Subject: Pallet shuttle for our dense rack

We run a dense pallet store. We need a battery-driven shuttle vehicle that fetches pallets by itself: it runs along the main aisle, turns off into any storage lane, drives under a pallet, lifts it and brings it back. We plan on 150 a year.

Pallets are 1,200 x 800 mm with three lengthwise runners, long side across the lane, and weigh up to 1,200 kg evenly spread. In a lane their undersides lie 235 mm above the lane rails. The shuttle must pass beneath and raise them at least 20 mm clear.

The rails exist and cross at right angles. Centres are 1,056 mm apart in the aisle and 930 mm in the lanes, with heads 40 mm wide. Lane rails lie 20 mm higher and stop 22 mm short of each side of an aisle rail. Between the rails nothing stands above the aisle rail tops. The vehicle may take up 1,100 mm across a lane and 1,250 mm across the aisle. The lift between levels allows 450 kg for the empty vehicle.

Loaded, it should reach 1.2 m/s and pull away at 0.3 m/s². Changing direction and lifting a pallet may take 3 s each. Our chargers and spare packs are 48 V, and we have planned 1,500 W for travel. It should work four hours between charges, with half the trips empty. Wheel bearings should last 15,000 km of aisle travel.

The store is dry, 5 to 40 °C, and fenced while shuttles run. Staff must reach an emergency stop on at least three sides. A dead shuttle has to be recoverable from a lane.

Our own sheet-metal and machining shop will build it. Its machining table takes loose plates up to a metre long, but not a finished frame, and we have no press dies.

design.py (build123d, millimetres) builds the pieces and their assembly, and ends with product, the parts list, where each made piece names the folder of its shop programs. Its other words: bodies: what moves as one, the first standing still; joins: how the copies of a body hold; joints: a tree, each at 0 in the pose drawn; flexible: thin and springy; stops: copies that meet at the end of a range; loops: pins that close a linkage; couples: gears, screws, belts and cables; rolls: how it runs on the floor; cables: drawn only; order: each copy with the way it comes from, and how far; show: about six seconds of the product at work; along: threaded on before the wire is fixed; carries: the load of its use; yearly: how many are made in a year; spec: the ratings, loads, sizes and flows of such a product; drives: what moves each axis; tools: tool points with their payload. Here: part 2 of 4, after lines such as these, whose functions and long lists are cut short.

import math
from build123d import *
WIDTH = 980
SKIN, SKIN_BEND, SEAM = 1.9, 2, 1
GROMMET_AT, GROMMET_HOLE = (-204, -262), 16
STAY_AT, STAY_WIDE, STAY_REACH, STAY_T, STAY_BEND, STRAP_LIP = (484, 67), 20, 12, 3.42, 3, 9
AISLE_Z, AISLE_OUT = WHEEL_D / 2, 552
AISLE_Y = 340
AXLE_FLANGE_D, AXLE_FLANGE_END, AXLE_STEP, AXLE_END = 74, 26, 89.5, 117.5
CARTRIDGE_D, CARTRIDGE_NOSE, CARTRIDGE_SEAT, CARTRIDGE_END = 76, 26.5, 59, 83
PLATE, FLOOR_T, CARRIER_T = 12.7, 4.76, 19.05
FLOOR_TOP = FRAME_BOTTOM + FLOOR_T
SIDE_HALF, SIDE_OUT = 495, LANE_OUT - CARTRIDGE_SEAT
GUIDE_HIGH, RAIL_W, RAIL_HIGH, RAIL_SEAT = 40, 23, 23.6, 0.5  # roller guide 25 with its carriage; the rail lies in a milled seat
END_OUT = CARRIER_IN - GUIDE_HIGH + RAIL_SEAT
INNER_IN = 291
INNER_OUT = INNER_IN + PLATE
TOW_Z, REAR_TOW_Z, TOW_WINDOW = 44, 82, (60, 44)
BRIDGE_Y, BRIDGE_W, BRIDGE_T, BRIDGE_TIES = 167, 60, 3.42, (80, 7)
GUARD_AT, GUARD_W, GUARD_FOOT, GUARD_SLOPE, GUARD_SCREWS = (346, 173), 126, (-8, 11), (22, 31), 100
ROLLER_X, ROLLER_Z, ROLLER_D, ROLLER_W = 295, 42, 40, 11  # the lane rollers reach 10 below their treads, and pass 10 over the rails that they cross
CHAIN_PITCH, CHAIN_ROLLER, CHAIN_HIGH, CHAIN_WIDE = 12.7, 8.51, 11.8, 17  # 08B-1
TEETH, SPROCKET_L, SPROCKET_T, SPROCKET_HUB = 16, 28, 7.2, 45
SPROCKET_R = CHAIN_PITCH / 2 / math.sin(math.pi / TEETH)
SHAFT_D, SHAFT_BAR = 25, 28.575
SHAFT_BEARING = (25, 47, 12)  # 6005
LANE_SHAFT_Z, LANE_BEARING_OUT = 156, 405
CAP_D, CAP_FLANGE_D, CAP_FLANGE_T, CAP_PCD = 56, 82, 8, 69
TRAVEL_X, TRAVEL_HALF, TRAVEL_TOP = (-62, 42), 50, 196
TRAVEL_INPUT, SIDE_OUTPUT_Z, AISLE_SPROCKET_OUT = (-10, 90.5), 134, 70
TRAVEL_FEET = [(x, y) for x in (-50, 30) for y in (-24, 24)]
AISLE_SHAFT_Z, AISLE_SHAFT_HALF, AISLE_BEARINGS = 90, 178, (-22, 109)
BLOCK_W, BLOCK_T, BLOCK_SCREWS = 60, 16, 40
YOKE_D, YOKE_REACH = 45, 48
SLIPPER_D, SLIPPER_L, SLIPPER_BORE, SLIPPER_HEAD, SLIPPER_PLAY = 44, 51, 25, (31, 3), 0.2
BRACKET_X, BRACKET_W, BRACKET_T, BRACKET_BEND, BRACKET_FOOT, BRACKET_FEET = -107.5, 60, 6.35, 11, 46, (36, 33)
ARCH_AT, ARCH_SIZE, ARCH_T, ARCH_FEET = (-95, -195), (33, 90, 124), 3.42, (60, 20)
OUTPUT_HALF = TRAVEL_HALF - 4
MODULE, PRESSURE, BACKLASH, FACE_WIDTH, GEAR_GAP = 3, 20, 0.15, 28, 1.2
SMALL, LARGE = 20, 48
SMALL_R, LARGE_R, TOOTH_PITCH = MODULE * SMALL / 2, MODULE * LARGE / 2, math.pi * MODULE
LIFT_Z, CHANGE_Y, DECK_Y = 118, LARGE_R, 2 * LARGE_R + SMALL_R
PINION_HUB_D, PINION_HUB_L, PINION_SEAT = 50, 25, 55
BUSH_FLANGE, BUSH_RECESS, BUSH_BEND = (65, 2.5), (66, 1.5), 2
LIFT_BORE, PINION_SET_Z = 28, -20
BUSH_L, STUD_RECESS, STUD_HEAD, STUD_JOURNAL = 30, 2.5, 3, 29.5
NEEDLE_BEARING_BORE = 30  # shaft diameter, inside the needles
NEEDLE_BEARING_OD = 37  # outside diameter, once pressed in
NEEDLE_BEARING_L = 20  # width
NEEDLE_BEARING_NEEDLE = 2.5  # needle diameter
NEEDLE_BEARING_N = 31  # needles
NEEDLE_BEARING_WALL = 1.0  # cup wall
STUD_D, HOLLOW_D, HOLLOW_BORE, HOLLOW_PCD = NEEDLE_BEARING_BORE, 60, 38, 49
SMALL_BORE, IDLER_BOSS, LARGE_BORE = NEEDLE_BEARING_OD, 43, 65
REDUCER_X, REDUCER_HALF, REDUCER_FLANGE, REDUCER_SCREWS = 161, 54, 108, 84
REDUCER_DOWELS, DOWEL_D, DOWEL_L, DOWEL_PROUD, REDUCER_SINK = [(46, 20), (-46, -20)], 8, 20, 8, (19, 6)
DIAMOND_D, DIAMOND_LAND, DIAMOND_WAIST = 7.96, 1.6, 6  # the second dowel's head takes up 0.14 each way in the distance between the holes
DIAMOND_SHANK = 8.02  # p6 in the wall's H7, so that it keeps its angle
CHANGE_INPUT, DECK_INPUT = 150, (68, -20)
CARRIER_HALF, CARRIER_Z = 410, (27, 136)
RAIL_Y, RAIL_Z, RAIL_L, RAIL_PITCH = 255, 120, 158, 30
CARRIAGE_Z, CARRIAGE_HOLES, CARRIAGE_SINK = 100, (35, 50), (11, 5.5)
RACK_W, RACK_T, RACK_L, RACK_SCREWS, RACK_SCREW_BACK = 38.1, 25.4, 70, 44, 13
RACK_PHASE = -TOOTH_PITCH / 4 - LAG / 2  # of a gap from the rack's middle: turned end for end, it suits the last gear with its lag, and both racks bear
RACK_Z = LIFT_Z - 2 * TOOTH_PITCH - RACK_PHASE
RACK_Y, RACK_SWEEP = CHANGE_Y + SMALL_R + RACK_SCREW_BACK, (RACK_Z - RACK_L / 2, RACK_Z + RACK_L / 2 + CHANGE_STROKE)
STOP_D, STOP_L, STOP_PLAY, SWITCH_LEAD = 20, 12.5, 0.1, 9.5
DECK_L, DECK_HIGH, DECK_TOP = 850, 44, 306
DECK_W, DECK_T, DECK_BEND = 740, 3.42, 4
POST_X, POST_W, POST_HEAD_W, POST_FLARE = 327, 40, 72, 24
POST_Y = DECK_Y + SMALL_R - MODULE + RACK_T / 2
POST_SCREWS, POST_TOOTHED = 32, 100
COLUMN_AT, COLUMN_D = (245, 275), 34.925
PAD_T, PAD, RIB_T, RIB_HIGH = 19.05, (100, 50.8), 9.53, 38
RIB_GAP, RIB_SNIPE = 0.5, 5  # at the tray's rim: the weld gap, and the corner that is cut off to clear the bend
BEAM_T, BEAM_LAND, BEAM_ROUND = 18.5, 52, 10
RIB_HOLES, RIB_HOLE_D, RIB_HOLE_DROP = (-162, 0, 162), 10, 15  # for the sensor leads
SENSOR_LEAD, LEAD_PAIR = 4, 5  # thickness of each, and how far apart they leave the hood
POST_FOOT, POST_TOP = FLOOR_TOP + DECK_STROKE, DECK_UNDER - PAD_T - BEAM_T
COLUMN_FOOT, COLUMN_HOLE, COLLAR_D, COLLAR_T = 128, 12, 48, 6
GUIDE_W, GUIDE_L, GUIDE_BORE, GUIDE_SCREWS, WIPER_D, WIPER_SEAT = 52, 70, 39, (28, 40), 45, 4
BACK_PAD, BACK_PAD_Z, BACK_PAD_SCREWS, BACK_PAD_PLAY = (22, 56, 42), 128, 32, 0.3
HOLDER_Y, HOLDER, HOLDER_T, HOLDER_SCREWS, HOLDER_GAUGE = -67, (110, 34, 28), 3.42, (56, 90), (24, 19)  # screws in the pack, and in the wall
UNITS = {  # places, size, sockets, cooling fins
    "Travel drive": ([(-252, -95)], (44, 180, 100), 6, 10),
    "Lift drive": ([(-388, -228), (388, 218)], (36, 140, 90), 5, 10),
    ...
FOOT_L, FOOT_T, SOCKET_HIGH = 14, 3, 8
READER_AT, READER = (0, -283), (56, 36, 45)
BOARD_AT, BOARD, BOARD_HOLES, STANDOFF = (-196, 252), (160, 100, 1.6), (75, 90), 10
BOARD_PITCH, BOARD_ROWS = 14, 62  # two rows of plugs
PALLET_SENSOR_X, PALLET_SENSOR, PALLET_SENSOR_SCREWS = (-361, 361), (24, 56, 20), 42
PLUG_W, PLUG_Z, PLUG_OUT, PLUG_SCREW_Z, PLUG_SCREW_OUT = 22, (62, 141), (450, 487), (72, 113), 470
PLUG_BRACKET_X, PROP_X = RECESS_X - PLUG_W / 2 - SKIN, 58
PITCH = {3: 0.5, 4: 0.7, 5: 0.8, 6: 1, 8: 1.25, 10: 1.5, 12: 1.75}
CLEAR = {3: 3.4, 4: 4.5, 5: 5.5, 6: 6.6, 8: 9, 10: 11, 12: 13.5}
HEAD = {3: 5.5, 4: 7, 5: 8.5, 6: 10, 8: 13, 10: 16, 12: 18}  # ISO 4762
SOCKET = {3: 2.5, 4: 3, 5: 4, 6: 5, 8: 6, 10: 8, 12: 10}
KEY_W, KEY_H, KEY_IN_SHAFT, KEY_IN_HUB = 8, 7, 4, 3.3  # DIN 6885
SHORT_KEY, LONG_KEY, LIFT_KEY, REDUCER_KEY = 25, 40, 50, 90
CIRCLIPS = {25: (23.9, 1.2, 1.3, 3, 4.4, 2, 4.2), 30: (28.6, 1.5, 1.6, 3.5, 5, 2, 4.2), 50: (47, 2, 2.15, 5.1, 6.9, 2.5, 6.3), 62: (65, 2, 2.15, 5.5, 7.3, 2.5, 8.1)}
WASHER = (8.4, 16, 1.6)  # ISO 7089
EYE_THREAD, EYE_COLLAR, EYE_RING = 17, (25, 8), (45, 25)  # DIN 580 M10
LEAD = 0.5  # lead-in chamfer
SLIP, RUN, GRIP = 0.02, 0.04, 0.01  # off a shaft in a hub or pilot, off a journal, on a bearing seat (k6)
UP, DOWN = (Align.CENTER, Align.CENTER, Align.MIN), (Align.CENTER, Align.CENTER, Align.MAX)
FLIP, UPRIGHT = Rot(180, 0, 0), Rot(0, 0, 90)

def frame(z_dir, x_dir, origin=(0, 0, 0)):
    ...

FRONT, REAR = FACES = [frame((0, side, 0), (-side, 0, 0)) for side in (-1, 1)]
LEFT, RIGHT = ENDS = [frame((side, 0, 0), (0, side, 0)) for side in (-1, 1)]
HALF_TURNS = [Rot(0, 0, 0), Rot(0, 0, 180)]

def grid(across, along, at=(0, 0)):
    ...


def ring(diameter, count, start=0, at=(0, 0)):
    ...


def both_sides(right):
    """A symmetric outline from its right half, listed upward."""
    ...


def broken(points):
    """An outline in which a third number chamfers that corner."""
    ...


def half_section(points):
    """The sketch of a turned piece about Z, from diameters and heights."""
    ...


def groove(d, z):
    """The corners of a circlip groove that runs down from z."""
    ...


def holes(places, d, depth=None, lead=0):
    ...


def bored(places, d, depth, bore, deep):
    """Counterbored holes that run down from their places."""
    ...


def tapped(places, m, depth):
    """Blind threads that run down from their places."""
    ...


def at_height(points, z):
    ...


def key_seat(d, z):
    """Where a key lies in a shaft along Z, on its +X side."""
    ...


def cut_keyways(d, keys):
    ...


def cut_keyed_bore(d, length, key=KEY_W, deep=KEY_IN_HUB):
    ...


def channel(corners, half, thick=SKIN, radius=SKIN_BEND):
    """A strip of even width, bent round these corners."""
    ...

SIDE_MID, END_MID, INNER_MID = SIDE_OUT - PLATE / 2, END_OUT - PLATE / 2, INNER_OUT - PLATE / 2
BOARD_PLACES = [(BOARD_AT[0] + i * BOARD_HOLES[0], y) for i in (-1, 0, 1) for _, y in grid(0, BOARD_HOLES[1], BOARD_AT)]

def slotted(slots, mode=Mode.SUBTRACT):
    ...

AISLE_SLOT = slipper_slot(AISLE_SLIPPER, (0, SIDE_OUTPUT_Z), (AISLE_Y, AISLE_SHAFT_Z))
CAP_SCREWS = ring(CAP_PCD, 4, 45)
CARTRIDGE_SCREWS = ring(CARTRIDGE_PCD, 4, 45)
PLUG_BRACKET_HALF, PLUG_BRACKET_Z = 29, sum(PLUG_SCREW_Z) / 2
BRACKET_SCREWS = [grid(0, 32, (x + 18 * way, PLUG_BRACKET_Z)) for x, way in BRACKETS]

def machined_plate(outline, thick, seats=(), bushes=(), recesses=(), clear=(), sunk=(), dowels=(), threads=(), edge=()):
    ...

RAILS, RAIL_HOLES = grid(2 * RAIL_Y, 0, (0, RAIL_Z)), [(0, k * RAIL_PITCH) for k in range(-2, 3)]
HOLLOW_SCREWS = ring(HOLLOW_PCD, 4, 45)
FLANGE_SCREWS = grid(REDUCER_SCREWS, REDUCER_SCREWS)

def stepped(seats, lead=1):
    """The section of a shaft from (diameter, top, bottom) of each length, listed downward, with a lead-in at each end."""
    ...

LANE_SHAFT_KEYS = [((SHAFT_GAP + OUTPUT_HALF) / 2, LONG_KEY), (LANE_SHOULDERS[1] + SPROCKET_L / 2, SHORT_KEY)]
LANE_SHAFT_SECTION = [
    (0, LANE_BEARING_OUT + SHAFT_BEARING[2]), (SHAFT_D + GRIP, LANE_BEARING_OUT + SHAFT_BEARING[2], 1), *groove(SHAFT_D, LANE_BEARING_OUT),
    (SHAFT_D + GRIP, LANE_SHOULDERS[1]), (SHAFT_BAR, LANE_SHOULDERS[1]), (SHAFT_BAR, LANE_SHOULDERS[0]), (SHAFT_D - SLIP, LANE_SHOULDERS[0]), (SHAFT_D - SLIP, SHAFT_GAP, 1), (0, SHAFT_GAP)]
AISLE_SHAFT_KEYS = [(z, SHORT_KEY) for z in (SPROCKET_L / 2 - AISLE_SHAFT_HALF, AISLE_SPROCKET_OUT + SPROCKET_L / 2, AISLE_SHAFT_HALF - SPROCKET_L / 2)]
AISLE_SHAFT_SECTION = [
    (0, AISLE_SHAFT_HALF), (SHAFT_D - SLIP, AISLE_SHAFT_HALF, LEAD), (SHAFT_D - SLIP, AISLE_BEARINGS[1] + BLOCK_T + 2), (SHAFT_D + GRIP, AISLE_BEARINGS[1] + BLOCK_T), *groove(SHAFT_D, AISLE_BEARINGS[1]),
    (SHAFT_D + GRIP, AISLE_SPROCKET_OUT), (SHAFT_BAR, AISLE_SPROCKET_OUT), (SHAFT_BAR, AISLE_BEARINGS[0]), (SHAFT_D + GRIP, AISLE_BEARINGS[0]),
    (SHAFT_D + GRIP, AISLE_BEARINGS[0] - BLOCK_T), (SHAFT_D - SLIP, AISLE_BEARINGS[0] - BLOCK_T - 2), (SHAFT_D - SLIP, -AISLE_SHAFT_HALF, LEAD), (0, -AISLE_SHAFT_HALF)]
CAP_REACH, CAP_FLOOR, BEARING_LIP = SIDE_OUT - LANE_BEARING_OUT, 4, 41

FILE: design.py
CAP_SECTION = [
    (0, CAP_FLANGE_T), (CAP_FLANGE_D, CAP_FLANGE_T, 1), (CAP_FLANGE_D, 0, LEAD), (CAP_D - RUN, 0), (CAP_D - RUN, -CAP_REACH, 1), (SHAFT_BEARING[1], -CAP_REACH, LEAD),
    (SHAFT_BEARING[1], SHAFT_BEARING[2] - CAP_REACH), (BEARING_LIP, SHAFT_BEARING[2] - CAP_REACH), (BEARING_LIP, -CAP_FLOOR), (0, -CAP_FLOOR)]
BLOCK_DROP, BLOCK_THREAD = AISLE_SHAFT_Z - FLOOR_TOP, 18
BLOCK_HOLES = [frame((0, -1, 0), (1, 0, 0), (x, -BLOCK_DROP, -BLOCK_T / 2)) for x, _ in grid(BLOCK_SCREWS, 0)]
SLIPPER_NECK, SLIPPER_THREAD = SLIPPER_L - SLIPPER_HEAD[1], 20
SLIPPER_SECTION = [
    (SLIPPER_BORE, -SLIPPER_PLAY), (SLIPPER_D, -SLIPPER_PLAY, 1), (SLIPPER_D, -SLIPPER_L, 1), (SLIPPER_HEAD[0] + 1, -SLIPPER_L),
    (SLIPPER_HEAD[0] + 1, SLIPPER_PLAY - SLIPPER_NECK), (SLIPPER_BORE, SLIPPER_PLAY - SLIPPER_NECK, 1)]
SLIPPER_PIN_SECTION = stepped([(SLIPPER_BORE - SLIPPER_PLAY, 0, -SLIPPER_NECK), (SLIPPER_HEAD[0], -SLIPPER_NECK, -SLIPPER_L)], LEAD)
BRACKET_HOLES, ARCH_HOLES = [[frame((0, -1, 0), (1, 0, 0), (x, 0, -back)) for x, _ in grid(apart, 0)] for apart, back in (BRACKET_FEET, ARCH_FEET)]


def keyed_shaft(section, d, keys):
    with BuildPart(mode=Mode.PRIVATE) as shaft:
        revolve(half_section(section), Axis.Z)
        cut_keyways(d, keys)
    return shaft.part


def make_lane_shaft():
    return keyed_shaft(LANE_SHAFT_SECTION, SHAFT_D, LANE_SHAFT_KEYS)


def make_aisle_shaft():
    return keyed_shaft(AISLE_SHAFT_SECTION, SHAFT_D, AISLE_SHAFT_KEYS)


def make_bearing_cap():
    with BuildPart() as cap:
        revolve(half_section(CAP_SECTION), Axis.Z)
        holes(CAP_SCREWS, CLEAR[6])
    return cap.part


def bearing_block_outline():
    with BuildSketch(mode=Mode.PRIVATE) as block:
        Polygon(*broken([(BLOCK_W / 2, -BLOCK_DROP), (BLOCK_W / 2, BLOCK_W / 2, 16), (-BLOCK_W / 2, BLOCK_W / 2, 16), (-BLOCK_W / 2, -BLOCK_DROP)]), align=None)
    return block.sketch


def make_bearing_block():
    with BuildPart() as block:
        extrude(bearing_block_outline(), amount=BLOCK_T, dir=(0, 0, -1))
        holes([(0, 0)], SHAFT_BEARING[1], SHAFT_BEARING[2], LEAD)
        holes([(0, 0)], BEARING_LIP)
        tapped(BLOCK_HOLES, 8, BLOCK_THREAD)
    return block.part


def make_chain_slipper():
    """It rolls on the link plates; its pin is clamped anywhere along a slot to take up the slack."""
    with BuildPart() as slipper:
        revolve(half_section(SLIPPER_SECTION), Axis.Z)
    return slipper.part


def make_slipper_pin():
    with BuildPart() as pin:
        revolve(half_section(SLIPPER_PIN_SECTION), Axis.Z)
        tapped([(0, 0)], 8, SLIPPER_THREAD)
    return pin.part


def slipper_angle():
    """The back of its upright is z = 0, and y is the height above the floor."""
    high = AISLE_SLOT[1] - FLOOR_TOP
    with BuildPart(mode=Mode.PRIVATE) as angle:
        add(channel([(0, -BRACKET_FOOT), (0, 0), (high + WASHER[1], 0)], BRACKET_W / 2, BRACKET_T, BRACKET_BEND))
        with BuildSketch() as slot:
            slotted([(0, high, AISLE_SLOT[2])], Mode.ADD)
        extrude(slot.sketch, amount=-BRACKET_T, mode=Mode.SUBTRACT)
    return angle.part


def make_slipper_bracket():
    """Carries the slipper of an aisle chain, which is set from above."""
    with BuildPart() as bracket:
        add(slipper_angle())
        holes(BRACKET_HOLES, 6, BRACKET_T)
    return bracket.part


def arch_channel():
    """Its back is z = 0, and y is the height above the floor."""
    reach, wide, high = ARCH_SIZE
    with BuildPart(mode=Mode.PRIVATE) as arch:
        add(channel([(0, -reach), (0, 0), (high, 0), (high, -reach)], wide / 2, ARCH_T, STAY_BEND))
        holes([frame((0, 1, 0), (1, 0, 0), (k * (wide / 2 - 6), high, -ARCH_FEET[1])) for k in (-1, 0, 1)], CLEAR[4], ARCH_T)
    return arch.part


def make_cable_arch():
    """A roof over the front aisle chain, to which the cables that cross it are tied."""
    with BuildPart() as arch:
        add(arch_channel())
        holes(ARCH_HOLES, 5, ARCH_T)
    return arch.part


def make_chain_guard():
    """Keeps a hand that reaches over an aisle wheel out of the lane chain. Its back, z = 0, lies on the end wall, and y runs down."""
    with BuildPart() as guard:
        add(channel([(GUARD_FOOT[0], 0), (GUARD_FOOT[1], 0), (GUARD_FOOT[1] + GUARD_SLOPE[0], -GUARD_SLOPE[1])], GUARD_W / 2))
        holes(grid(GUARD_SCREWS, 0), CLEAR[5], SKIN)
    return guard.part


# ======== Lift gearing. The wall's outer face is z = 0 for gears and studs.
GEAR_FACE = GEAR_GAP + FACE_WIDTH
PINION_GROOVE = -PLATE - 0.6


def gear_outline(teeth):
    """Involute teeth, one of them on +X; the radius that the hob leaves in the roots is not drawn"""
    pitch = MODULE * teeth / 2
    base, root, tip = pitch * math.cos(math.radians(PRESSURE)), pitch - 1.25 * MODULE, pitch + MODULE
    involute = lambda r: math.tan(a := math.acos(min(base / r, 1))) - a
    half = lambda r: math.degrees((TOOTH_PITCH / 2 - BACKLASH) / (2 * pitch) + involute(pitch) - involute(r))
    at = lambda r, angle: Vector(r, 0).rotate(Axis.Z, angle)
    foot = max(base, root)
    radii = [foot + (tip - foot) * (k / 4) ** 1.5 for k in range(5)]
    with BuildSketch(mode=Mode.PRIVATE) as gear:
        with BuildLine():
            for turn in (360 * k / teeth for k in range(teeth)):
                for side in (-1, 1):
                    Spline([at(r, turn + side * half(r)) for r in radii])
                    if foot > root:
                        Line(at(root, turn + side * half(foot)), at(foot, turn + side * half(foot)))
                ThreePointArc(at(tip, turn - half(tip)), at(tip, turn), at(tip, turn + half(tip)))
                ThreePointArc(at(root, turn + half(foot)), at(root, turn + 180 / teeth), at(root, turn + 360 / teeth - half(foot)))
        make_face()
    return gear.sketch


def idler_section(teeth, bore):
    tip = MODULE * (teeth + 2)
    return [(bore, GEAR_FACE, LEAD), (tip, GEAR_FACE, LEAD), (tip, GEAR_GAP, LEAD), (bore, GEAR_GAP, LEAD)]


SMALL_SECTION = [*idler_section(SMALL, SMALL_BORE)[:3], (IDLER_BOSS, GEAR_GAP), (IDLER_BOSS, 0.2), (SMALL_BORE, 0.2, LEAD)]
PINION_SECTION = [
    (LIFT_BORE, GEAR_FACE, LEAD), *idler_section(SMALL, 0)[1:3], (PINION_HUB_D - RUN, GEAR_GAP), (PINION_HUB_D - RUN, PINION_GROOVE), *groove(PINION_HUB_D, PINION_GROOVE)[1:3],
    (PINION_HUB_D - RUN, PINION_GROOVE - CIRCLIPS[PINION_HUB_D][2]), (PINION_HUB_D - RUN, -PINION_HUB_L, 1), (LIFT_BORE, -PINION_HUB_L, LEAD)]
PINION_SET = frame((1, 0, 0), (0, 0, 1), (PINION_HUB_D / 2, 0, PINION_SET_Z))
LARGE_HOLES = (ring(100, 6), 22)


def toothed(section, teeth):
    with BuildPart(mode=Mode.PRIVATE) as gear:
        revolve(half_section(section), Axis.Z)
        with BuildSketch():
            Circle(MODULE * (teeth + 3) / 2)
            add(gear_outline(teeth), mode=Mode.SUBTRACT)
        extrude(amount=GEAR_FACE, mode=Mode.SUBTRACT)
    return gear.part


def make_pinion():
    """Its hub couples it to the shaft and is its journal."""
    with BuildPart() as pinion:
        add(toothed(PINION_SECTION, SMALL))
        cut_keyed_bore(LIFT_BORE, 2 * GEAR_FACE)
        holes([PINION_SET], 6, PINION_HUB_D / 2 - LIFT_BORE / 2)
    return pinion.part


def make_small_idler():
    return toothed(SMALL_SECTION, SMALL)


def make_large_idler():
    with BuildPart() as idler:
        add(toothed(idler_section(LARGE, LARGE_BORE), LARGE))
        holes(*LARGE_HOLES)
    return idler.part


def stud_outside(d, head, journal, *root):
    return [(head, journal + STUD_HEAD, LEAD), (head, journal), (d, journal, *root), (d, -STUD_RECESS, LEAD)]


STUD_SEAT, STUD_ROOT, HOLLOW_JOURNAL = 22.5, 1.5, BUSH_L + 0.4
STUD_SECTION = [(HEAD[10] + 2, STUD_JOURNAL + STUD_HEAD), *stud_outside(STUD_D - GRIP, IDLER_BOSS, STUD_JOURNAL, STUD_ROOT), (CLEAR[10], -STUD_RECESS), (CLEAR[10], STUD_SEAT), (HEAD[10] + 2, STUD_SEAT)]
HOLLOW_SECTION = [(HOLLOW_BORE, HOLLOW_JOURNAL + STUD_HEAD, LEAD), *stud_outside(HOLLOW_D - RUN, LARGE_BORE + 3, HOLLOW_JOURNAL), (HOLLOW_BORE, -STUD_RECESS, LEAD)]


def make_gear_stud():
    """The needles run on its hardened and ground journal."""
    with BuildPart() as stud:
        revolve(half_section(STUD_SECTION), Axis.Z)
    return stud.part


def make_hollow_stud():
    """The wheel-change shaft passes through the rear ones."""
    with BuildPart() as stud:
        revolve(half_section(HOLLOW_SECTION), Axis.Z)
        holes(HOLLOW_SCREWS, CLEAR[6])
    return stud.part


def lift_shaft(wall):
    """Section and keys of a shaft between two walls; z = 0 is its middle, and the reducer sits toward +z."""
    end = wall + GEAR_FACE
    return stepped([(LIFT_BORE - SLIP, end, -end)], 0.3), LIFT_BORE, [(-wall - 1, LIFT_KEY), (REDUCER_X, REDUCER_KEY), (wall + 1, LIFT_KEY)]


def make_change_shaft():
    return keyed_shaft(*lift_shaft(END_OUT))


def make_deck_shaft():
    return keyed_shaft(*lift_shaft(INNER_OUT))


def cut_rack_gaps(gap_at, start, end):
    """Teeth across X and along Y; the pitch line lies on z = 0 and the tips point up."""
    lean = math.tan(math.radians(PRESSURE))
    width = lambda z: (TOOTH_PITCH / 2 + BACKLASH) / 2 + z * lean
    first, last = math.ceil((start - gap_at) / TOOTH_PITCH - 0.4), math.floor((end - gap_at) / TOOTH_PITCH + 0.4)
    with BuildSketch(Plane.YZ, mode=Mode.PRIVATE) as gaps:
        with Locations(*[(gap_at + k * TOOTH_PITCH, 0) for k in range(first, last + 1)]):
            Polygon(*both_sides([(width(z), z) for z in (-1.25 * MODULE, 1.25 * MODULE)]), align=None)
    extrude(gaps.sketch, amount=POST_HEAD_W, both=True, mode=Mode.SUBTRACT)


RACK_HOLES = [frame((1, 0, 0), (0, 1, 0), (RACK_W / 2, y, -RACK_SCREW_BACK)) for _, y in grid(0, RACK_SCREWS)]


def make_rack():
    with BuildPart() as rack:
        with Locations((0, 0, MODULE)):
            Box(RACK_W, RACK_L, RACK_T, align=DOWN)
        cut_rack_gaps(RACK_PHASE, -RACK_L / 2, RACK_L / 2)
        holes(RACK_HOLES, 10)
    return rack.part


RACK_SCREW_PLACES = grid(2 * RACK_Y, RACK_SCREWS, (0, RACK_Z))
CARRIAGE_SCREW_PLACES = [p for y in (-RAIL_Y, RAIL_Y) for p in grid(*CARRIAGE_HOLES, (y, CARRIAGE_Z))]
STOP_SECTION = [(CLEAR[10], STOP_L), (STOP_D - RUN, STOP_L, LEAD), (STOP_D - RUN, -STUD_RECESS, LEAD), (CLEAR[10], -STUD_RECESS)]
AISLE_SEATS = grid(2 * AISLE_Y, 0, (0, AISLE_Z))
AISLE_SCREWS = [(y + u, z + v) for y, z in AISLE_SEATS for u, v in CARTRIDGE_SCREWS]


def carrier_outline():
    with BuildSketch(mode=Mode.PRIVATE) as carrier:
        with Locations((0, sum(CARRIER_Z) / 2)):
            RectangleRounded(2 * CARRIER_HALF, CARRIER_Z[1] - CARRIER_Z[0], 20)
    return carrier.sketch


def carrier_holes():
    return dict(
        seats=[(AISLE_SEATS, CARTRIDGE_D)],
        clear=[(AISLE_SCREWS, 8), (RACK_SCREW_PLACES, 10)],
        sunk=[(CARRIAGE_SCREW_PLACES, 6, CARRIAGE_SINK)],
        threads=[([(0, TOW_Z)], 10)])


def make_wheel_carrier():
    with BuildPart() as carrier:
        add(machined_plate(carrier_outline(), CARRIER_T, **carrier_holes()))
        holes([Pos(*p, -CARRIER_T) * FLIP for p in AISLE_SCREWS], HEAD[8] + 1, CARRIER_T - PLATE)  # sunk, they pass the lane chains
    return carrier.part


def make_stop_pin():
    """One stands in the end wall under each rack, and one over it."""
    with BuildPart() as pin:
        revolve(half_section(STOP_SECTION), Axis.Z)
    return pin.part


# ======== Deck
POSTS = grid(2 * POST_X, 2 * POST_Y)
COLUMNS = [(-COLUMN_AT[0], -COLUMN_AT[1]), COLUMN_AT]
POST_HOLES = [frame((0, 1, 0), (1, 0, 0), (x, POST_TOP, MODULE - RACK_T / 2)) for x, _ in grid(POST_SCREWS, 0)]
POST_SCREW_PLACES = [p for at in POSTS for p in grid(POST_SCREWS, 0, at)]
PALLET_SENSOR_HOLES = [p for x in PALLET_SENSOR_X for p in grid(0, PALLET_SENSOR_SCREWS, (x, 0))]
PAD_SINK, COLUMN_SINK, PIN_THREAD, POST_THREAD = 8.5, 10.5, 22, 18
# The ribs along the deck's long sides run from pad to pad. Those along its short sides lie under a pallet's outer runners, and run past the pads from rim to rim
SHORT_RIB_X = POST_X + PAD[0] / 2 + RIB_T / 2
RIB_L = {"Long rib": 2 * POST_X - PAD[0], "Short rib": DECK_W - 2 * (DECK_T + RIB_GAP)}
COLUMN_L = POST_TOP - COLUMN_FOOT
COLUMN_SECTION = stepped([(COLUMN_D, 0, -COLUMN_L)])
COLLAR_SECTION = [(CLEAR[10], 0), (COLLAR_D, 0, LEAD), (COLLAR_D, -COLLAR_T, LEAD), (CLEAR[10], -COLLAR_T)]
GUIDE_REACH = INNER_IN - COLUMN_AT[0]
GUIDE_HOLES = [frame((1, 0, 0), (0, 1, 0), (GUIDE_REACH, y, z)) for y, z in grid(*GUIDE_SCREWS, (0, -GUIDE_L / 2))]
BACK_PAD_HOLES, BACK_PAD_SINK = grid(0, BACK_PAD_SCREWS), 22


def deck_tray():
    """Open side down; its top is z = 0."""
    inset = DECK_T + DECK_BEND
    with BuildPart(mode=Mode.PRIVATE) as tray:
        for turn, (long, wide) in ((0, (DECK_L, DECK_W)), (90, (DECK_W, DECK_L))):
            add(channel([(-wide / 2, -DECK_HIGH), (-wide / 2, 0), (wide / 2, 0), (wide / 2, -DECK_HIGH)], long / 2 - inset, DECK_T, DECK_BEND), rotation=(0, 0, turn))
        holes(POSTS, HEAD[8] + 4)
        holes([(x, 0) for x in PALLET_SENSOR_X], 14)
    return tray.part


def make_deck():
    with BuildPart() as deck:
        add(deck_tray())
        holes(PALLET_SENSOR_HOLES, 3)
    return deck.part


def rib_outline(name):
    with BuildSketch(mode=Mode.PRIVATE) as rib:
        half = RIB_L[name] / 2
        Polygon(*both_sides([(half - 2 * (RIB_HIGH - PAD_T), -RIB_HIGH), (half, -PAD_T), (half, 0)]), align=None)
        if name == "Short rib":
            chamfer(rib.vertices().group_by(Axis.Y)[-1], RIB_SNIPE)
        with Locations(*[(x, -RIB_HOLE_DROP) for x in RIB_HOLES]):
            Circle(RIB_HOLE_D / 2, mode=Mode.SUBTRACT)
    return rib.sketch


def make_long_rib():
    with BuildPart() as rib:
        extrude(rib_outline("Long rib"), amount=RIB_T / 2, both=True)
    return rib.part


def make_short_rib():
    with BuildPart() as rib:
        extrude(rib_outline("Short rib"), amount=RIB_T / 2, both=True)
    return rib.part


def make_post_pad():
    with BuildPart() as pad:
        Box(*PAD, PAD_T, align=DOWN)
        bored([(0, 0)], CLEAR[8], PAD_T, HEAD[8] + 2, PAD_SINK)
    return pad.part


def beam_outline():
    """The right one; the origin is the middle of the deck."""
    (x, y), land = COLUMN_AT, BEAM_LAND / 2
    waist = [(POST_HEAD_W / 2, land - POST_Y), (POST_W / 2, BEAM_LAND - POST_Y), (POST_W / 2, POST_Y - BEAM_LAND), (POST_HEAD_W / 2, POST_Y - land)]
    inner, outer = POST_X - POST_HEAD_W / 2, POST_X + POST_HEAD_W / 2
    with BuildSketch(mode=Mode.PRIVATE) as beam:
        Polygon(
            (outer, -POST_Y - land), *[(POST_X + u, v) for u, v in waist], (outer, POST_Y + land), (inner, y + land), (x - land, y + land), (x - land, y - land),
            (x + land, y - land), (inner, POST_Y), *[(POST_X - u, -v) for u, v in waist], (inner, -POST_Y - land), align=None)
        fillet(beam.vertices(), BEAM_ROUND)
    return beam.sketch


def make_deck_beam():
    """Its milled underside holds two posts and a column square. They stay set when the welded deck, which only lies on it, comes off"""
    with BuildPart() as beam:
        extrude(beam_outline(), amount=BEAM_T, dir=(0, 0, -1))
        bored(POST_SCREW_PLACES[4:], CLEAR[8], BEAM_T, HEAD[8] + 2, PAD_SINK)
        bored([COLUMN_AT], COLUMN_HOLE, BEAM_T, HEAD[10] + 4, COLUMN_SINK)  # the column finds its guide before the screw is tightened
        holes(POSTS[2:], 8)
    return beam.part


def post_outline(top=POST_TOP):
    flare = DECK_TOP - DECK_HIGH
    with BuildSketch(Plane.XY.offset(MODULE), mode=Mode.PRIVATE) as post:
        Polygon(*both_sides([(POST_W / 2, POST_FOOT), (POST_W / 2, flare - POST_FLARE), (POST_HEAD_W / 2, flare), (POST_HEAD_W / 2, top)]), align=None)
    return post.sketch


def make_post():
    """A rack with a flared head, whose top is milled square; y is the height above the rail."""
    with BuildPart() as post:
        extrude(post_outline(), amount=RACK_T, dir=(0, 0, -1))
        cut_rack_gaps(LIFT_Z, POST_FOOT, POST_FOOT + POST_TOOTHED)
        tapped(POST_HOLES, 8, POST_THREAD)
    return post.part


def back_pad_outline():
    with BuildSketch(mode=Mode.PRIVATE) as pad:
        Rectangle(*BACK_PAD[:2])
        chamfer(pad.vertices(), 1)
    return pad.sketch


def make_back_pad():
    """Takes the thrust of the teeth behind a post"""
    with BuildPart() as pad:
        extrude(back_pad_outline(), amount=BACK_PAD[2], dir=(0, 0, -1))
        bored(BACK_PAD_HOLES, CLEAR[8], BACK_PAD[2], HEAD[8] + 2, BACK_PAD_SINK)
    return pad.part


def make_column():
    with BuildPart() as column:
        revolve(half_section(COLUMN_SECTION), Axis.Z)
        tapped([Pos(), Pos(0, 0, -COLUMN_L) * FLIP], 10, PIN_THREAD)
    return column.part


def make_column_collar():
    with BuildPart() as collar:
        revolve(half_section(COLLAR_SECTION), Axis.Z)
    return collar.part


def column_guide_outline():
    with BuildSketch(mode=Mode.PRIVATE) as guide:
        half = GUIDE_W / 2
        Polygon(*broken([(GUIDE_REACH, -half), (GUIDE_REACH, half), (-half, half, 10), (-half, -half, 10)]), align=None)
    return guide.sketch


def make_column_guide():
    with BuildPart() as guide:
        extrude(column_guide_outline(), amount=GUIDE_L, dir=(0, 0, -1))
        holes([(0, 0)], WIPER_D, WIPER_SEAT, LEAD)
        holes([(0, 0, -WIPER_SEAT)], GUIDE_BORE, GUIDE_L, LEAD)
        tapped(GUIDE_HOLES, 8, BLOCK_THREAD)
    return guide.part


# ======== Made parts of the electrics
def make_face_bracket():
    """An angle that props a long panel or carries the charging connector: y runs out from the side plate, and the foot lies toward -z"""
    with BuildPart() as bracket:
        add(channel([(0, -30), (0, 0), (WIDTH / 2 - SKIN - SIDE_OUT, 0)], PLUG_BRACKET_HALF))
        holes([frame((0, 1, 0), (1, 0, 0), (z - PLUG_BRACKET_Z, 0, PLUG_BRACKET_X - x)) for x, z in BRACKET_SCREWS[0]], CLEAR[5])
        holes([(z - PLUG_BRACKET_Z, PLUG_SCREW_OUT - SIDE_OUT) for z in PLUG_SCREW_Z], CLEAR[4])
    return bracket.part


def make_battery_holder():
    """An angle from the pack's top to the wall, z = 0, so that the battery is undone from above"""
    with BuildPart() as holder:
        add(channel([(0, -HOLDER[1]), (0, 0), (HOLDER[2], 0)], HOLDER[0] / 2, HOLDER_T, STAY_BEND))
        holes([frame((0, 1, 0), (1, 0, 0), (x, 0, -HOLDER_GAUGE[0])) for x, _ in grid(HOLDER_SCREWS[0], 0)], CLEAR[6] + 0.4)
        holes(grid(HOLDER_SCREWS[1], 0, (0, HOLDER_GAUGE[1])), CLEAR[6] + 0.4)
    return holder.part


BRIDGE_SCREWS = grid(2 * INNER_MID, 0)


def bridge_outline():
    with BuildSketch(mode=Mode.PRIVATE) as bridge:
        RectangleRounded(2 * INNER_OUT + 3, BRIDGE_W, 4)
        with Locations(*BRIDGE_SCREWS):
            Circle((CLEAR[5] + SEAM) / 2, mode=Mode.SUBTRACT)
        with Locations(*grid(2 * (INNER_OUT + PINION_SET_Z), 0, (0, DECK_Y - BRIDGE_Y))):  # reach the pinions' set screws
            Circle(4.5, mode=Mode.SUBTRACT)
        with GridLocations(BRIDGE_TIES[0], BRIDGE_W / 3, BRIDGE_TIES[1], 3):
            SlotOverall(12, 5, mode=Mode.SUBTRACT)
    return bridge.sketch


def make_cable_bridge():
    """The cables between the left and the right bay are tied to it, over chain and lane shaft and behind the battery"""
    with BuildPart() as bridge:
        extrude(bridge_outline(), amount=BRIDGE_T)
    return bridge.part


BOARD_SCREWS = [(x - BOARD_AT[0], y - BOARD_AT[1]) for x, y in BOARD_PLACES]


BOARD_PLUGS = {name: ((k - 4.5) * BOARD_PITCH, row * BOARD_ROWS / 2) for row, names in (
    (-1, ("wheels down", "wheels up", "deck down", "deck up", "change drive", "travel drive", "left pallet", "right pallet", "touch panel", "front obstacle")),
    (1, ("supply", "safety relay", "left end", "radio", "right end", "deck drive", "battery", "code reader", "rear obstacle", "charger"))) for k, name in enumerate(names)}


def make_control_board():
    with BuildPart() as board:
        Box(*BOARD, align=UP)
        holes(BOARD_SCREWS, 3.2)
    return board.part


def screw(head, m, length, socket, top):
    with BuildPart(mode=Mode.PRIVATE) as bolt:
        revolve(half_section([(0, top), *head, (m, -length, min(0.12 * m, 0.6)), (0, -length)]), Axis.Z)
        with BuildSketch(Plane.XY.offset(top)):
            RegularPolygon(socket / 2, 6, major_radius=False)
        extrude(amount=-0.35 * m, mode=Mode.SUBTRACT)
    return bolt.part


def make_cap_screw(m, length):
    return screw([(HEAD[m], m, m / 10), (HEAD[m], 0), (m, 0)], m, length, SOCKET[m], m)


def make_button_screw(m, length):
    head = {4: 7.6, 5: 9.5, 6: 10.5, 8: 14, 10: 17.5}[m]
    return screw([(0.8 * m, 0.55 * m), (0.9 * head, 0.22 * m), (head, 0.08 * m), (head, 0), (m, 0)], m, length, 0.6 * m, 0.55 * m)


def make_set_screw(m, length):
    return screw([(m, 0)], m, length, m / 2, 0)


def make_washer():
    with BuildPart() as washer:
        Cylinder(WASHER[1] / 2, WASHER[2], align=UP)
        Hole(WASHER[0] / 2)
    return washer.part


def make_dowel():
    with BuildPart() as dowel:
        revolve(half_section(stepped([(DOWEL_D, DOWEL_L, 0)], 0.8)), Axis.Z)
    return dowel.part

def make_diamond_pin():
    """Its head, at z = 0, is relieved along X, which points at the round dowel; only its two lands touch the hole."""
    land = math.sqrt(DIAMOND_D ** 2 - DIAMOND_LAND ** 2) / 2
    with BuildPart() as pin:
        revolve(half_section(stepped([(DIAMOND_SHANK, DOWEL_L, DOWEL_PROUD), (DIAMOND_D, DOWEL_PROUD, 0)], 0.8)), Axis.Z)
        with BuildSketch():
            Polygon((DOWEL_D, -land), (DOWEL_D, land), (DIAMOND_LAND / 2, land), (DIAMOND_WAIST / 2, 0), (DIAMOND_LAND / 2, -land), align=None)
            mirror(about=Plane.YZ)
        extrude(amount=DOWEL_PROUD, dir=(0, 0, 1), mode=Mode.SUBTRACT)
    return pin.part


def make_tow_eye():
    (collar, high), wire = EYE_COLLAR, (EYE_RING[0] - EYE_RING[1]) / 2
    with BuildPart() as eye:
        revolve(half_section([(0, high), (0.56 * wire, high), (collar, 0.45 * high), (collar, 0), (10, 0), (10, -EYE_THREAD, 0.9), (0, -EYE_THREAD)]), Axis.Z)
        with Locations(Pos(0, 0, EYE_RING[0] / 2) * Rot(90, 0, 0)):
            Torus((EYE_RING[0] - wire) / 2, wire / 2)
    return eye.part


def make_key(length):
    with BuildPart() as key:
        with BuildSketch():
            SlotOverall(length, KEY_W)
        extrude(amount=KEY_H)
    return key.part


def make_shaft_circlip(d):
    floor, thick, _, width, lug, hole, gap = CIRCLIPS[d]
    inner, across = floor / 2, gap / 2 + hole
    with BuildPart() as clip:
        with BuildSketch() as flat:
            with Locations((0, 0.2 * width)):
                Circle(inner + 0.8 * width)
            with Locations((-across, -0.6 * inner), (across, -0.6 * inner)):
                Rectangle(2 * hole, inner + lug, align=(Align.CENTER, Align.MAX))
            Circle(inner + lug, mode=Mode.INTERSECT)
            Circle(inner, mode=Mode.SUBTRACT)
            Rectangle(gap, inner + 2 * lug, align=(Align.CENTER, Align.MAX), mode=Mode.SUBTRACT)
            fillet(flat.vertices(), 0.15 * width)
            with Locations(*grid(2 * across, 0, (0, -math.sqrt((inner + lug - hole) ** 2 - across ** 2)))):
                Circle(hole / 2, mode=Mode.SUBTRACT)
        extrude(amount=thick)
    return clip.part


def make_bore_circlip(d):
    floor, thick, _, width, lug, hole, gap = CIRCLIPS[d]
    outer, across = floor / 2, gap / 2 + hole
    turn = math.asin(across / (outer - lug + hole))
    with BuildPart() as clip:
        with BuildSketch() as flat:
            Circle(outer + width)
            with Locations((0, -0.2 * width)):
                Circle(outer - 0.8 * width, mode=Mode.SUBTRACT)
            with Locations(Rot(0, 0, math.degrees(turn)) * Pos(-gap / 4, -outer)):
                Rectangle(2 * hole + gap / 2, 2 * lug)
            mirror(about=Plane.YZ)
            Circle(outer, mode=Mode.INTERSECT)
            Rectangle(gap, 2 * outer, align=(Align.CENTER, Align.MAX), mode=Mode.SUBTRACT)
            fillet(flat.vertices(), 0.2 * width)
            with Locations(*grid(2 * across, 0, (0, -across / math.tan(turn)))):
                Circle(hole / 2, mode=Mode.SUBTRACT)
        extrude(amount=thick)
    return clip.part


def sleeve(bore, outside, length, lead=0.3):
    with BuildPart(mode=Mode.PRIVATE) as tube:
        revolve(half_section([(bore, 0, lead), (outside, 0, lead), (outside, length, lead), (bore, length, lead)]), Axis.Z)
    return tube.part


def race(size):
    """Outside of a bearing's inner ring."""
    return size[0] + 0.32 * (size[1] - size[0])


def make_inner_ring(size):
    return sleeve(size[0], race(size), size[2])


def make_outer_ring(size):
    """With its balls and both seals."""
    _, outside, wide = size
    seal, rim = race(size) + 0.5, outside + size[0] - race(size)
    with BuildPart() as outer:
        revolve(half_section([(seal, 0.4), (rim, 0.4), (rim, 0), (outside, 0, 0.3), (outside, wide, 0.3), (rim, wide), (rim, wide - 0.4), (seal, wide - 0.4)]), Axis.Z)
    return outer.part


def make_bush(bore, outside):
    return sleeve(bore, outside, BUSH_L)


def make_needle_bearing_cup():
    with BuildPart() as cup:
        Cylinder(NEEDLE_BEARING_OD / 2, NEEDLE_BEARING_L)
        fillet(cup.edges().filter_by(GeomType.CIRCLE), 0.8 * NEEDLE_BEARING_WALL)  # drawn and rolled over
        Cylinder(NEEDLE_BEARING_OD / 2 - NEEDLE_BEARING_WALL, NEEDLE_BEARING_L - 2 * NEEDLE_BEARING_WALL, mode=Mode.SUBTRACT)
        Cylinder(NEEDLE_BEARING_BORE / 2 + 0.2 * NEEDLE_BEARING_NEEDLE, NEEDLE_BEARING_L, mode=Mode.SUBTRACT)  # the lips keep the cage in
    return Pos(0, 0, NEEDLE_BEARING_L / 2) * cup.part


def make_needle_bearing_needles():
    middle, room = (NEEDLE_BEARING_BORE + NEEDLE_BEARING_NEEDLE) / 2, NEEDLE_BEARING_L - 2 * NEEDLE_BEARING_WALL
    with BuildPart() as needles:
        Cylinder(middle + 0.25 * NEEDLE_BEARING_NEEDLE, room - 0.2)  # the cage
        Cylinder(middle - 0.2 * NEEDLE_BEARING_NEEDLE, room, mode=Mode.SUBTRACT)
        with PolarLocations(middle, NEEDLE_BEARING_N):
            Cylinder(NEEDLE_BEARING_NEEDLE / 2 - 0.01, room - 0.4 * NEEDLE_BEARING_NEEDLE - 0.6)
    return Pos(0, 0, NEEDLE_BEARING_L / 2) * needles.part


def make_pinion_bush():
    (flange, thick), under = BUSH_FLANGE, -BUSH_RECESS[1]
    with BuildPart() as bush:
        revolve(half_section([(PINION_HUB_D, under + thick, 0.3), (flange, under + thick), (flange, under), (PINION_SEAT, under), (PINION_SEAT, -PLATE, 0.3), (PINION_HUB_D, -PLATE)]), Axis.Z)
    return bush.part


def make_wiper():
    with BuildPart() as wiper:
        revolve(half_section([(35, 0), (WIPER_D, 0), (WIPER_D, 7), (38, 10), (COLUMN_D - 0.4, 10), (35, 7)]), Axis.Z)
    return wiper.part


def make_grommet(blind):
    with BuildPart() as grommet:
        revolve(half_section([(0, 2), (21, 2, 0.8), (21, 0), (GROMMET_HOLE, 0), (GROMMET_HOLE, -SKIN), (GROMMET_HOLE + 1.6, -SKIN), (GROMMET_HOLE - 1, -5), (0, -5)]), Axis.Z)
        if blind:
            Cylinder(6, 5, align=DOWN, mode=Mode.SUBTRACT)
        else:
            holes(grid(LEAD_PAIR, 0), SENSOR_LEAD)
    return grommet.part


def make_wire_saddle():
    """Hangs from z = 0, and grips a lead that runs along Y."""
    with BuildPart() as saddle:
        Box(25, 25, 2, align=DOWN)
        Box(8, 3, RIB_HOLE_DROP + 4, align=DOWN)
        holes([frame((0, 1, 0), (1, 0, 0), (0, 0, -RIB_HOLE_DROP))], SENSOR_LEAD + 0.2)
    return saddle.part


STANDOFF_AF, STANDOFF_THREAD, STANDOFF_UNDERCUT = 5.5, 6, 1.5 * PITCH[3]


def make_standoff():
    with BuildPart() as standoff:
        Cylinder(0.59 * STANDOFF_AF, STANDOFF, align=UP)
        chamfer(standoff.edges().filter_by(GeomType.CIRCLE), 0.08 * STANDOFF_AF)
        with BuildSketch():
            RegularPolygon(STANDOFF_AF / 2, 6, major_radius=False, rotation=30)
        extrude(amount=STANDOFF, mode=Mode.INTERSECT)
        holes([(0, 0, STANDOFF)], 3, STANDOFF_THREAD)
        Cylinder(1.5 - 0.65 * PITCH[3], STANDOFF_UNDERCUT, align=DOWN)
        with Locations((0, 0, -STANDOFF_UNDERCUT)):
            Cylinder(1.5, STANDOFF_THREAD - STANDOFF_UNDERCUT, align=DOWN)
        chamfer(standoff.edges().group_by(Axis.Z)[0], 0.6 * PITCH[3])
    return standoff.part


def set_screw_seat(hub):
    return frame((0, 1, 0), (1, 0, 0), (0, hub / 2, SPROCKET_L / 2))


def make_sprocket(rows, keys=1):
    """Stands on z = 0 with a row of teeth there; keyway and a tooth gap lie on +X."""
    seat = CHAIN_ROLLER / 2 + 0.1
    with BuildPart() as sprocket:
        with BuildSketch(*[Plane.XY.offset(k * (SPROCKET_L - SPROCKET_T)) for k in range(rows)]):
            Circle(SPROCKET_R + 2.5)
            with PolarLocations(SPROCKET_R, TEETH):
                Circle(seat, mode=Mode.SUBTRACT)
                Polygon((-seat / 2, -seat * 0.86), (4, -seat - 3), (4, seat + 3), (-seat / 2, seat * 0.86), align=None, mode=Mode.SUBTRACT)
        extrude(amount=SPROCKET_T)
        Cylinder(SPROCKET_HUB / 2, SPROCKET_L, align=UP)
        cut_keyed_bore(SHAFT_D, 2 * SPROCKET_L)
        if keys > 1:
            Box(SHAFT_D + 2 * KEY_IN_HUB, KEY_W, 2 * SPROCKET_L, mode=Mode.SUBTRACT)
        holes([set_screw_seat(SPROCKET_HUB)], 6, SPROCKET_HUB / 2)
    return sprocket.part


def make_chain(reach):
    """A closed loop round a sprocket at the origin and one at reach."""
    step, reach = 360 / TEETH, Vector(reach)
    first = round((math.degrees(math.atan2(reach.Y, reach.X)) - 90) / step)
    wrap = [Vector(SPROCKET_R, 0).rotate(Axis.Z, (first + k) * step) for k in range(TEETH // 2 + 1)]
    count = round(reach.length / CHAIN_PITCH)
    half = [reach + p for p in wrap] + [wrap[-1] + reach * (1 - k / count) for k in range(1, count)]
    pins = half + [reach - p for p in half]
    links = list(zip(pins, pins[1:] + pins[:1]))
    with BuildPart() as chain:
        with BuildSketch():
            with Locations(*pins):
                Circle(CHAIN_ROLLER / 2)
        extrude(amount=5.65, both=True)
        with BuildSketch():
            with Locations(*pins):
                Circle(2.2)
        extrude(amount=CHAIN_WIDE / 2, both=True)
        for some, inside, thick in ((links[::2], 3.9, 1.75), (links[1::2], 5.65, 1.55)):
            with BuildSketch(Plane.XY.offset(inside), Plane.XY.offset(-inside - thick)):
                for a, b in some:
                    SlotCenterPoint(tuple((a + b) / 2)[:2], tuple(b)[:2], CHAIN_HIGH)
            extrude(amount=thick)
    return chain.part


# A telescopic universal shaft is two yokes, two crosses, a sleeve and a sliding square bar.
FORK_GAP, FORK_BACK, EAR, CROSS_PIN = 24, 15, 20, 10
CROSS_OUT = (AISLE_SHAFT_HALF - SPROCKET_L + YOKE_REACH, AISLE_OUT - AXLE_STEP - YOKE_REACH)
CARDAN_L = math.hypot(CROSS_OUT[1] - CROSS_OUT[0], AISLE_SHAFT_Z - AISLE_Z)
CARDAN_TILT = math.degrees(math.asin((AISLE_SHAFT_Z - AISLE_Z) / CARDAN_L))


def fork(base):
    """Two ears about the origin, their pin along Y, on a round base that reaches down by base."""
    with BuildPart(mode=Mode.PRIVATE) as ears:
        with BuildSketch(Plane.XZ):
            Circle(EAR / 2)
            Rectangle(EAR, FORK_BACK, align=(Align.CENTER, Align.MAX))
            Circle(CROSS_PIN / 2 + 0.05, mode=Mode.SUBTRACT)
        extrude(amount=YOKE_D / 2, both=True)
        Box(YOKE_D, FORK_GAP, YOKE_D, mode=Mode.SUBTRACT)
        Cylinder(YOKE_D / 2, YOKE_D, mode=Mode.INTERSECT)
        with Locations((0, 0, -FORK_BACK)):
            Cylinder(YOKE_D / 2, base - FORK_BACK, align=DOWN)
    return ears.part


def make_yoke():
    with BuildPart() as yoke:
        with Locations((0, 0, YOKE_REACH)):
            add(fork(YOKE_REACH))
        cut_keyed_bore(SHAFT_D, 2 * SPROCKET_L + 2)
        holes([set_screw_seat(YOKE_D)], 6, YOKE_D / 2)
    return yoke.part


def make_cross():
    with BuildPart() as cross:
        Box(FORK_GAP - 0.2, FORK_GAP - 0.2, 14)
        chamfer(cross.edges().filter_by(Axis.Z), 6)
        for turn in ((90, 0, 0), (0, 90, 0)):
            Cylinder(CROSS_PIN / 2, YOKE_D - 3, rotation=turn)
    return cross.part


def make_cardan_sleeve():
    with BuildPart() as tube:
        add(fork(FORK_BACK + 10))
        with Locations((0, 0, -FORK_BACK)):
            Cylinder(17, 120, align=DOWN)
        with Locations((0, 0, -40)):
            Box(20.1, 20.1, 100, align=DOWN, mode=Mode.SUBTRACT)
    return tube.part


def make_cardan_bar():
    with BuildPart() as bar:
        add(fork(FORK_BACK + 10))
        with Locations((0, 0, -FORK_BACK)):
            Box(20, 20, 130, align=DOWN)
    return bar.part


RAIL_SINK = (11, 9)


def rail_section(play):
    with BuildSketch(Plane.XZ, mode=Mode.PRIVATE) as section:
        half = RAIL_W / 2 + play
        Polygon(*both_sides([(half, 0), (half, 10), (half - 3.2, 13.2), (half - 3.2, 16), (half, 19.2), (half, RAIL_HIGH + play)]), align=None)
    return section.sketch


def make_guide_rail():
    with BuildPart() as rail:
        extrude(rail_section(0), amount=RAIL_L / 2, both=True)
        bored(at_height(RAIL_HOLES, RAIL_HIGH), 7, RAIL_HIGH, *RAIL_SINK)
    return rail.part


def make_carriage():
    with BuildPart() as carriage:
        with Locations((0, 0, 5.5)):
            Box(48, 81, GUIDE_HIGH - 5.5, align=UP)
            Box(46.5, 114.4, GUIDE_HIGH - 7.5, align=UP)
        extrude(rail_section(0.1), amount=RAIL_L / 2, both=True, mode=Mode.SUBTRACT)
        holes(at_height(grid(*CARRIAGE_HOLES), GUIDE_HIGH), 6, 8)
    return carriage.part


def make_roller_stud():
    with BuildPart() as stud:
        revolve(half_section([(0, -10), (8, -10, 0.6), (8, 0), (16, 0), (16, ROLLER_W + 1), (0, ROLLER_W + 1)]), Axis.Z)
        with BuildSketch(Plane.XY.offset(ROLLER_W + 1)):
            RegularPolygon(3, 6, major_radius=False)
        extrude(amount=-5, mode=Mode.SUBTRACT)
    return stud.part


def make_roller_tyre():
    with BuildPart() as tyre:
        revolve(half_section([(16.1, 1), (ROLLER_D, 1, 1), (ROLLER_D, ROLLER_W + 1, 1), (16.1, ROLLER_W + 1)]), Axis.Z)
    return tyre.part


# Servo motors: flange, pilot, bolt circle, screw, length with brake and encoder, place of the plugs across the top
TRAVEL_MOTOR, LIFT_MOTOR = (100, 95, 115, 8, 200, 26), (80, 70, 90, 6, 160, 0)
MOTOR_SHAFT, MOTOR_FLANGE_T, MOTOR_PILOT = (19, 35), 10, 3


def motor_screws(motor, at=(0, 0)):
    return ring(motor[2], 4, 45, at)


def motor_plugs(motor):
    """Where the power lead and the encoder lead leave, toward the rear."""
    flange, *_, length, across = motor
    return [(across, flange / 2 + 22, -length / 4), (across, flange / 2 + 7, 10 - length)]


def make_motor(motor):
    """Flange face at z = 0; behind it lie stator, brake and encoder."""
    flange, pilot, circle, m, length, across = motor
    corner = (flange * math.sqrt(2) - circle + HEAD[m] + 2) / math.sqrt(2)
    with BuildPart() as case:
        with BuildSketch():
            RectangleRounded(flange, flange, 5)
        extrude(amount=-MOTOR_FLANGE_T)
        Cylinder(pilot / 2, MOTOR_PILOT, align=UP)
        for start, end, less in ((0, 0.6, 0), (0.6, 0.62, 3), (0.62, 0.84, 0), (0.84, 1, 6)):
            with BuildSketch(Plane.XY.offset(-start * length)) as body:
                Rectangle(flange - less, flange - less)
                chamfer(body.vertices(), corner)
            extrude(amount=(start - end) * length)
        for x, y, z in motor_plugs(motor):
            with Locations((x, y + 7, z)):
                Box(16, y + 7 - flange / 4, 24, align=(Align.CENTER, Align.MAX, Align.MIN))
        holes(motor_screws(motor), CLEAR[m], MOTOR_FLANGE_T)
        Cylinder(MOTOR_SHAFT[0] / 2 + 0.05, 1.8 * length, mode=Mode.SUBTRACT)
        with Locations((0, 0, -20)):
            Cylinder(flange / 4 + 0.5, 0.45 * length, align=DOWN, mode=Mode.SUBTRACT)
    return case.part


def make_rotor(motor):
    flange, *_, length, _ = motor
    with BuildPart() as rotor:
        revolve(half_section(stepped([(MOTOR_SHAFT[0], MOTOR_SHAFT[1], -21), (flange / 2, -21, -19 - 0.45 * length), (MOTOR_SHAFT[0], -19 - 0.45 * length, 1 - 0.9 * length)])), Axis.Z)
        with Locations((MOTOR_SHAFT[0] / 2, 0, MOTOR_SHAFT[1] - 15)):
            Box(5, 6, 25)
    return rotor.part


# Reducers: an input and an output shaft in a case; their inner stages and teeth are not drawn.
INPUT_D, OUTPUT_D = 32, 44
TRAVEL_WHEEL, LIFT_WHEEL, WHEEL_SPAN = 70, 100, (12, 36)
TRAVEL_PINION = 2 * math.dist(TRAVEL_INPUT, (0, LANE_SHAFT_Z)) - TRAVEL_WHEEL - 2
DECK_PINION = 2 * math.hypot(*DECK_INPUT) - LIFT_WHEEL - 2
TRAVEL_MOTOR_SEAT = REAR * Pos(-TRAVEL_INPUT[0], TRAVEL_INPUT[1], -TRAVEL_HALF)
TRAVEL_OUTPUT_SEAT = REAR * Pos(0, LANE_SHAFT_Z) * UPRIGHT
SIDE_OUTPUT_SEAT = LEFT * Pos(0, SIDE_OUTPUT_Z) * UPRIGHT
CHANGE_MOTOR_SEAT, DECK_MOTOR_SEAT = frame((-1, 0, 0), (0, 0, 1), (CHANGE_INPUT, 0, 0)), Pos(*DECK_INPUT, -REDUCER_HALF)
REDUCER_REACH = INNER_IN - REDUCER_X


def output_steps(half, wheel):
    return [(OUTPUT_D, half, WHEEL_SPAN[1]), (wheel, *WHEEL_SPAN[::-1]), (OUTPUT_D, WHEEL_SPAN[0], -half)]


def input_steps(half, wheel):
    return [(wheel, half + WHEEL_SPAN[1], half + WHEEL_SPAN[0]), (INPUT_D, half + WHEEL_SPAN[0], MOTOR_PILOT + 2)]


TRAVEL_IN, DECK_IN = input_steps(TRAVEL_HALF, TRAVEL_PINION), input_steps(REDUCER_HALF, DECK_PINION)
BEVEL_TIP = CHANGE_INPUT - LIFT_WHEEL / 2 - 0.5
CHANGE_IN = [(20, BEVEL_TIP, BEVEL_TIP - 10), (OUTPUT_D, BEVEL_TIP - 10, BEVEL_TIP - 40), (INPUT_D, BEVEL_TIP - 40, MOTOR_PILOT + 2)]
TRAVEL_OUT, LIFT_OUT = output_steps(OUTPUT_HALF, TRAVEL_WHEEL), output_steps(REDUCER_HALF, LIFT_WHEEL)
CHANGE_OUT = [(OUTPUT_D, REDUCER_HALF, 16), (LIFT_WHEEL, 16, -16), (OUTPUT_D, -16, -REDUCER_HALF)]
SIDE_OUT_STEPS = [(SHAFT_D, AISLE_SPROCKET_OUT + SPROCKET_L, AISLE_SPROCKET_OUT), (30, AISLE_SPROCKET_OUT, 37), (22, 37, 22.5)]


def cut_room(seat, steps):
    for d, top, bottom in steps:
        with Locations(seat * Pos(0, 0, (top + bottom) / 2)):
            Cylinder(d / 2 + (0.05 if d <= OUTPUT_D and d != TRAVEL_PINION and d != DECK_PINION else 1.5), top - bottom + 0.4, mode=Mode.SUBTRACT)


def cut_motor_seat(seat, motor, steps):
    cut_room(seat, steps)
    with Locations(seat):
        Cylinder(motor[1] / 2, MOTOR_PILOT + 2, align=UP, mode=Mode.SUBTRACT)
    holes([seat * Pos(*p) * FLIP for p in motor_screws(motor)], motor[3], 12)


def make_reducer_input(steps):
    with BuildPart() as shaft:
        revolve(half_section(stepped(steps)), Axis.Z)
        cut_keyed_bore(MOTOR_SHAFT[0], 2 * MOTOR_SHAFT[1] + 2, 6, 2.8)
    return shaft.part


def make_reducer_output(steps, bore):
    with BuildPart() as shaft:
        revolve(half_section(stepped(steps)), Axis.Z)
        cut_keyed_bore(bore, 3 * steps[0][1])
    return shaft.part


def make_side_output():
    with BuildPart() as shaft:
        revolve(half_section(stepped(SIDE_OUT_STEPS)), Axis.Z)
        with Locations(*[turn * key_seat(SHAFT_D, AISLE_SPROCKET_OUT + SPROCKET_L / 2) for turn in HALF_TURNS]):
            Box(SPROCKET_L, KEY_W, KEY_H, align=UP)  # two square-ended keys bear the aisle drive with 44 MPa at rated torque
    return shaft.part


def make_travel_reducer():
    """The origin lies on the rail under its hollow output."""
    with BuildPart() as case:
        with Locations((TRAVEL_X[0], 0, FLOOR_TOP)):
            Box(TRAVEL_X[1] - TRAVEL_X[0], 2 * TRAVEL_HALF, TRAVEL_TOP - FLOOR_TOP, align=(Align.MIN, Align.CENTER, Align.MIN))
        fillet(case.edges().filter_by(Axis.Y).group_by(Axis.Z)[-1], 24)
        cut_room(TRAVEL_OUTPUT_SEAT, [*TRAVEL_OUT, (OUTPUT_D, TRAVEL_HALF, -TRAVEL_HALF)])
        cut_room(SIDE_OUTPUT_SEAT, SIDE_OUT_STEPS)
        cut_motor_seat(TRAVEL_MOTOR_SEAT, TRAVEL_MOTOR, TRAVEL_IN)
        holes([Pos(*p, FLOOR_TOP) * FLIP for p in TRAVEL_FEET], 8, 17)
    return case.part


def add_neck():
    """The neck and flange by which a lift reducer hangs on its wall; a dowel and a diamond pin set it in line with the pinions' bushes."""
    with Locations((0, 0, REDUCER_REACH)):
        Box(REDUCER_FLANGE, REDUCER_FLANGE, 13, align=DOWN)
        Cylinder(42, REDUCER_REACH - REDUCER_HALF, align=DOWN)
        Cylinder(34, REDUCER_REACH - REDUCER_HALF, align=DOWN, mode=Mode.SUBTRACT)
    holes(at_height(FLANGE_SCREWS, REDUCER_REACH), 10, 13)
    holes(at_height(REDUCER_DOWELS, REDUCER_REACH), DOWEL_D + SLIP, DOWEL_PROUD + 1, LEAD)


def make_change_reducer():
    with BuildPart() as case:
        with BuildSketch():
            RectangleRounded(128, 128, 24)
        extrude(amount=REDUCER_HALF, both=True)
        with Locations(CHANGE_MOTOR_SEAT):
            Box(LIFT_MOTOR[0], LIFT_MOTOR[0], 14, align=UP)
            with Locations((0, 0, 14)):
                Cylinder(50, CHANGE_INPUT - 70, align=UP)  # the planetary stages
        add_neck()
        cut_room(Pos(), CHANGE_OUT)
        cut_motor_seat(CHANGE_MOTOR_SEAT, LIFT_MOTOR, CHANGE_IN)
    return case.part


def make_deck_reducer():
    with BuildPart() as case:
        with BuildSketch():
            with Locations((27, -4)):
                RectangleRounded(170, 124, 16)
        extrude(amount=REDUCER_HALF, both=True)
        add_neck()
        holes([frame((0, 1, 0), (1, 0, 0), (0, REDUCER_FLANGE / 2, REDUCER_REACH + PLATE + PINION_SET_Z))], 9, REDUCER_FLANGE / 2)  # reaches the pinion's set screw
        cut_room(Pos(), LIFT_OUT)
        cut_motor_seat(DECK_MOTOR_SEAT, LIFT_MOTOR, DECK_IN)
    return case.part


def footed(size, terminals=0, fins=0):
    """A case that stands on z = 0, with a screw foot at each end, cooling fins on one side and plug sockets on top."""
    wide, long, high = size
    with BuildPart(mode=Mode.PRIVATE) as case:
        Box(wide, long, high, align=UP)
        chamfer(case.edges().filter_by(Axis.Z), 1.5)
        Box(18, long + 2 * FOOT_L, FOOT_T, align=UP)
        holes(grid(0, long + FOOT_L), CLEAR[4])
        if fins:
            with Locations((-wide / 2, 0, high / 2 + 5)), GridLocations(0, long / (fins + 1), 1, fins):
                Box(wide / 2, long / (fins + 1) - 3, high, mode=Mode.SUBTRACT)
        if terminals:
            with Locations((0, 0, high)), GridLocations(0, long / terminals, 1, terminals):
                Box(wide / 2 - 2, long / terminals - 6, SOCKET_HIGH, align=UP)
    return case.part


def make_unit(name):
    return footed(*UNITS[name][1:])


def make_code_reader():
    return footed((READER[1], READER[0], READER[2]), 1)
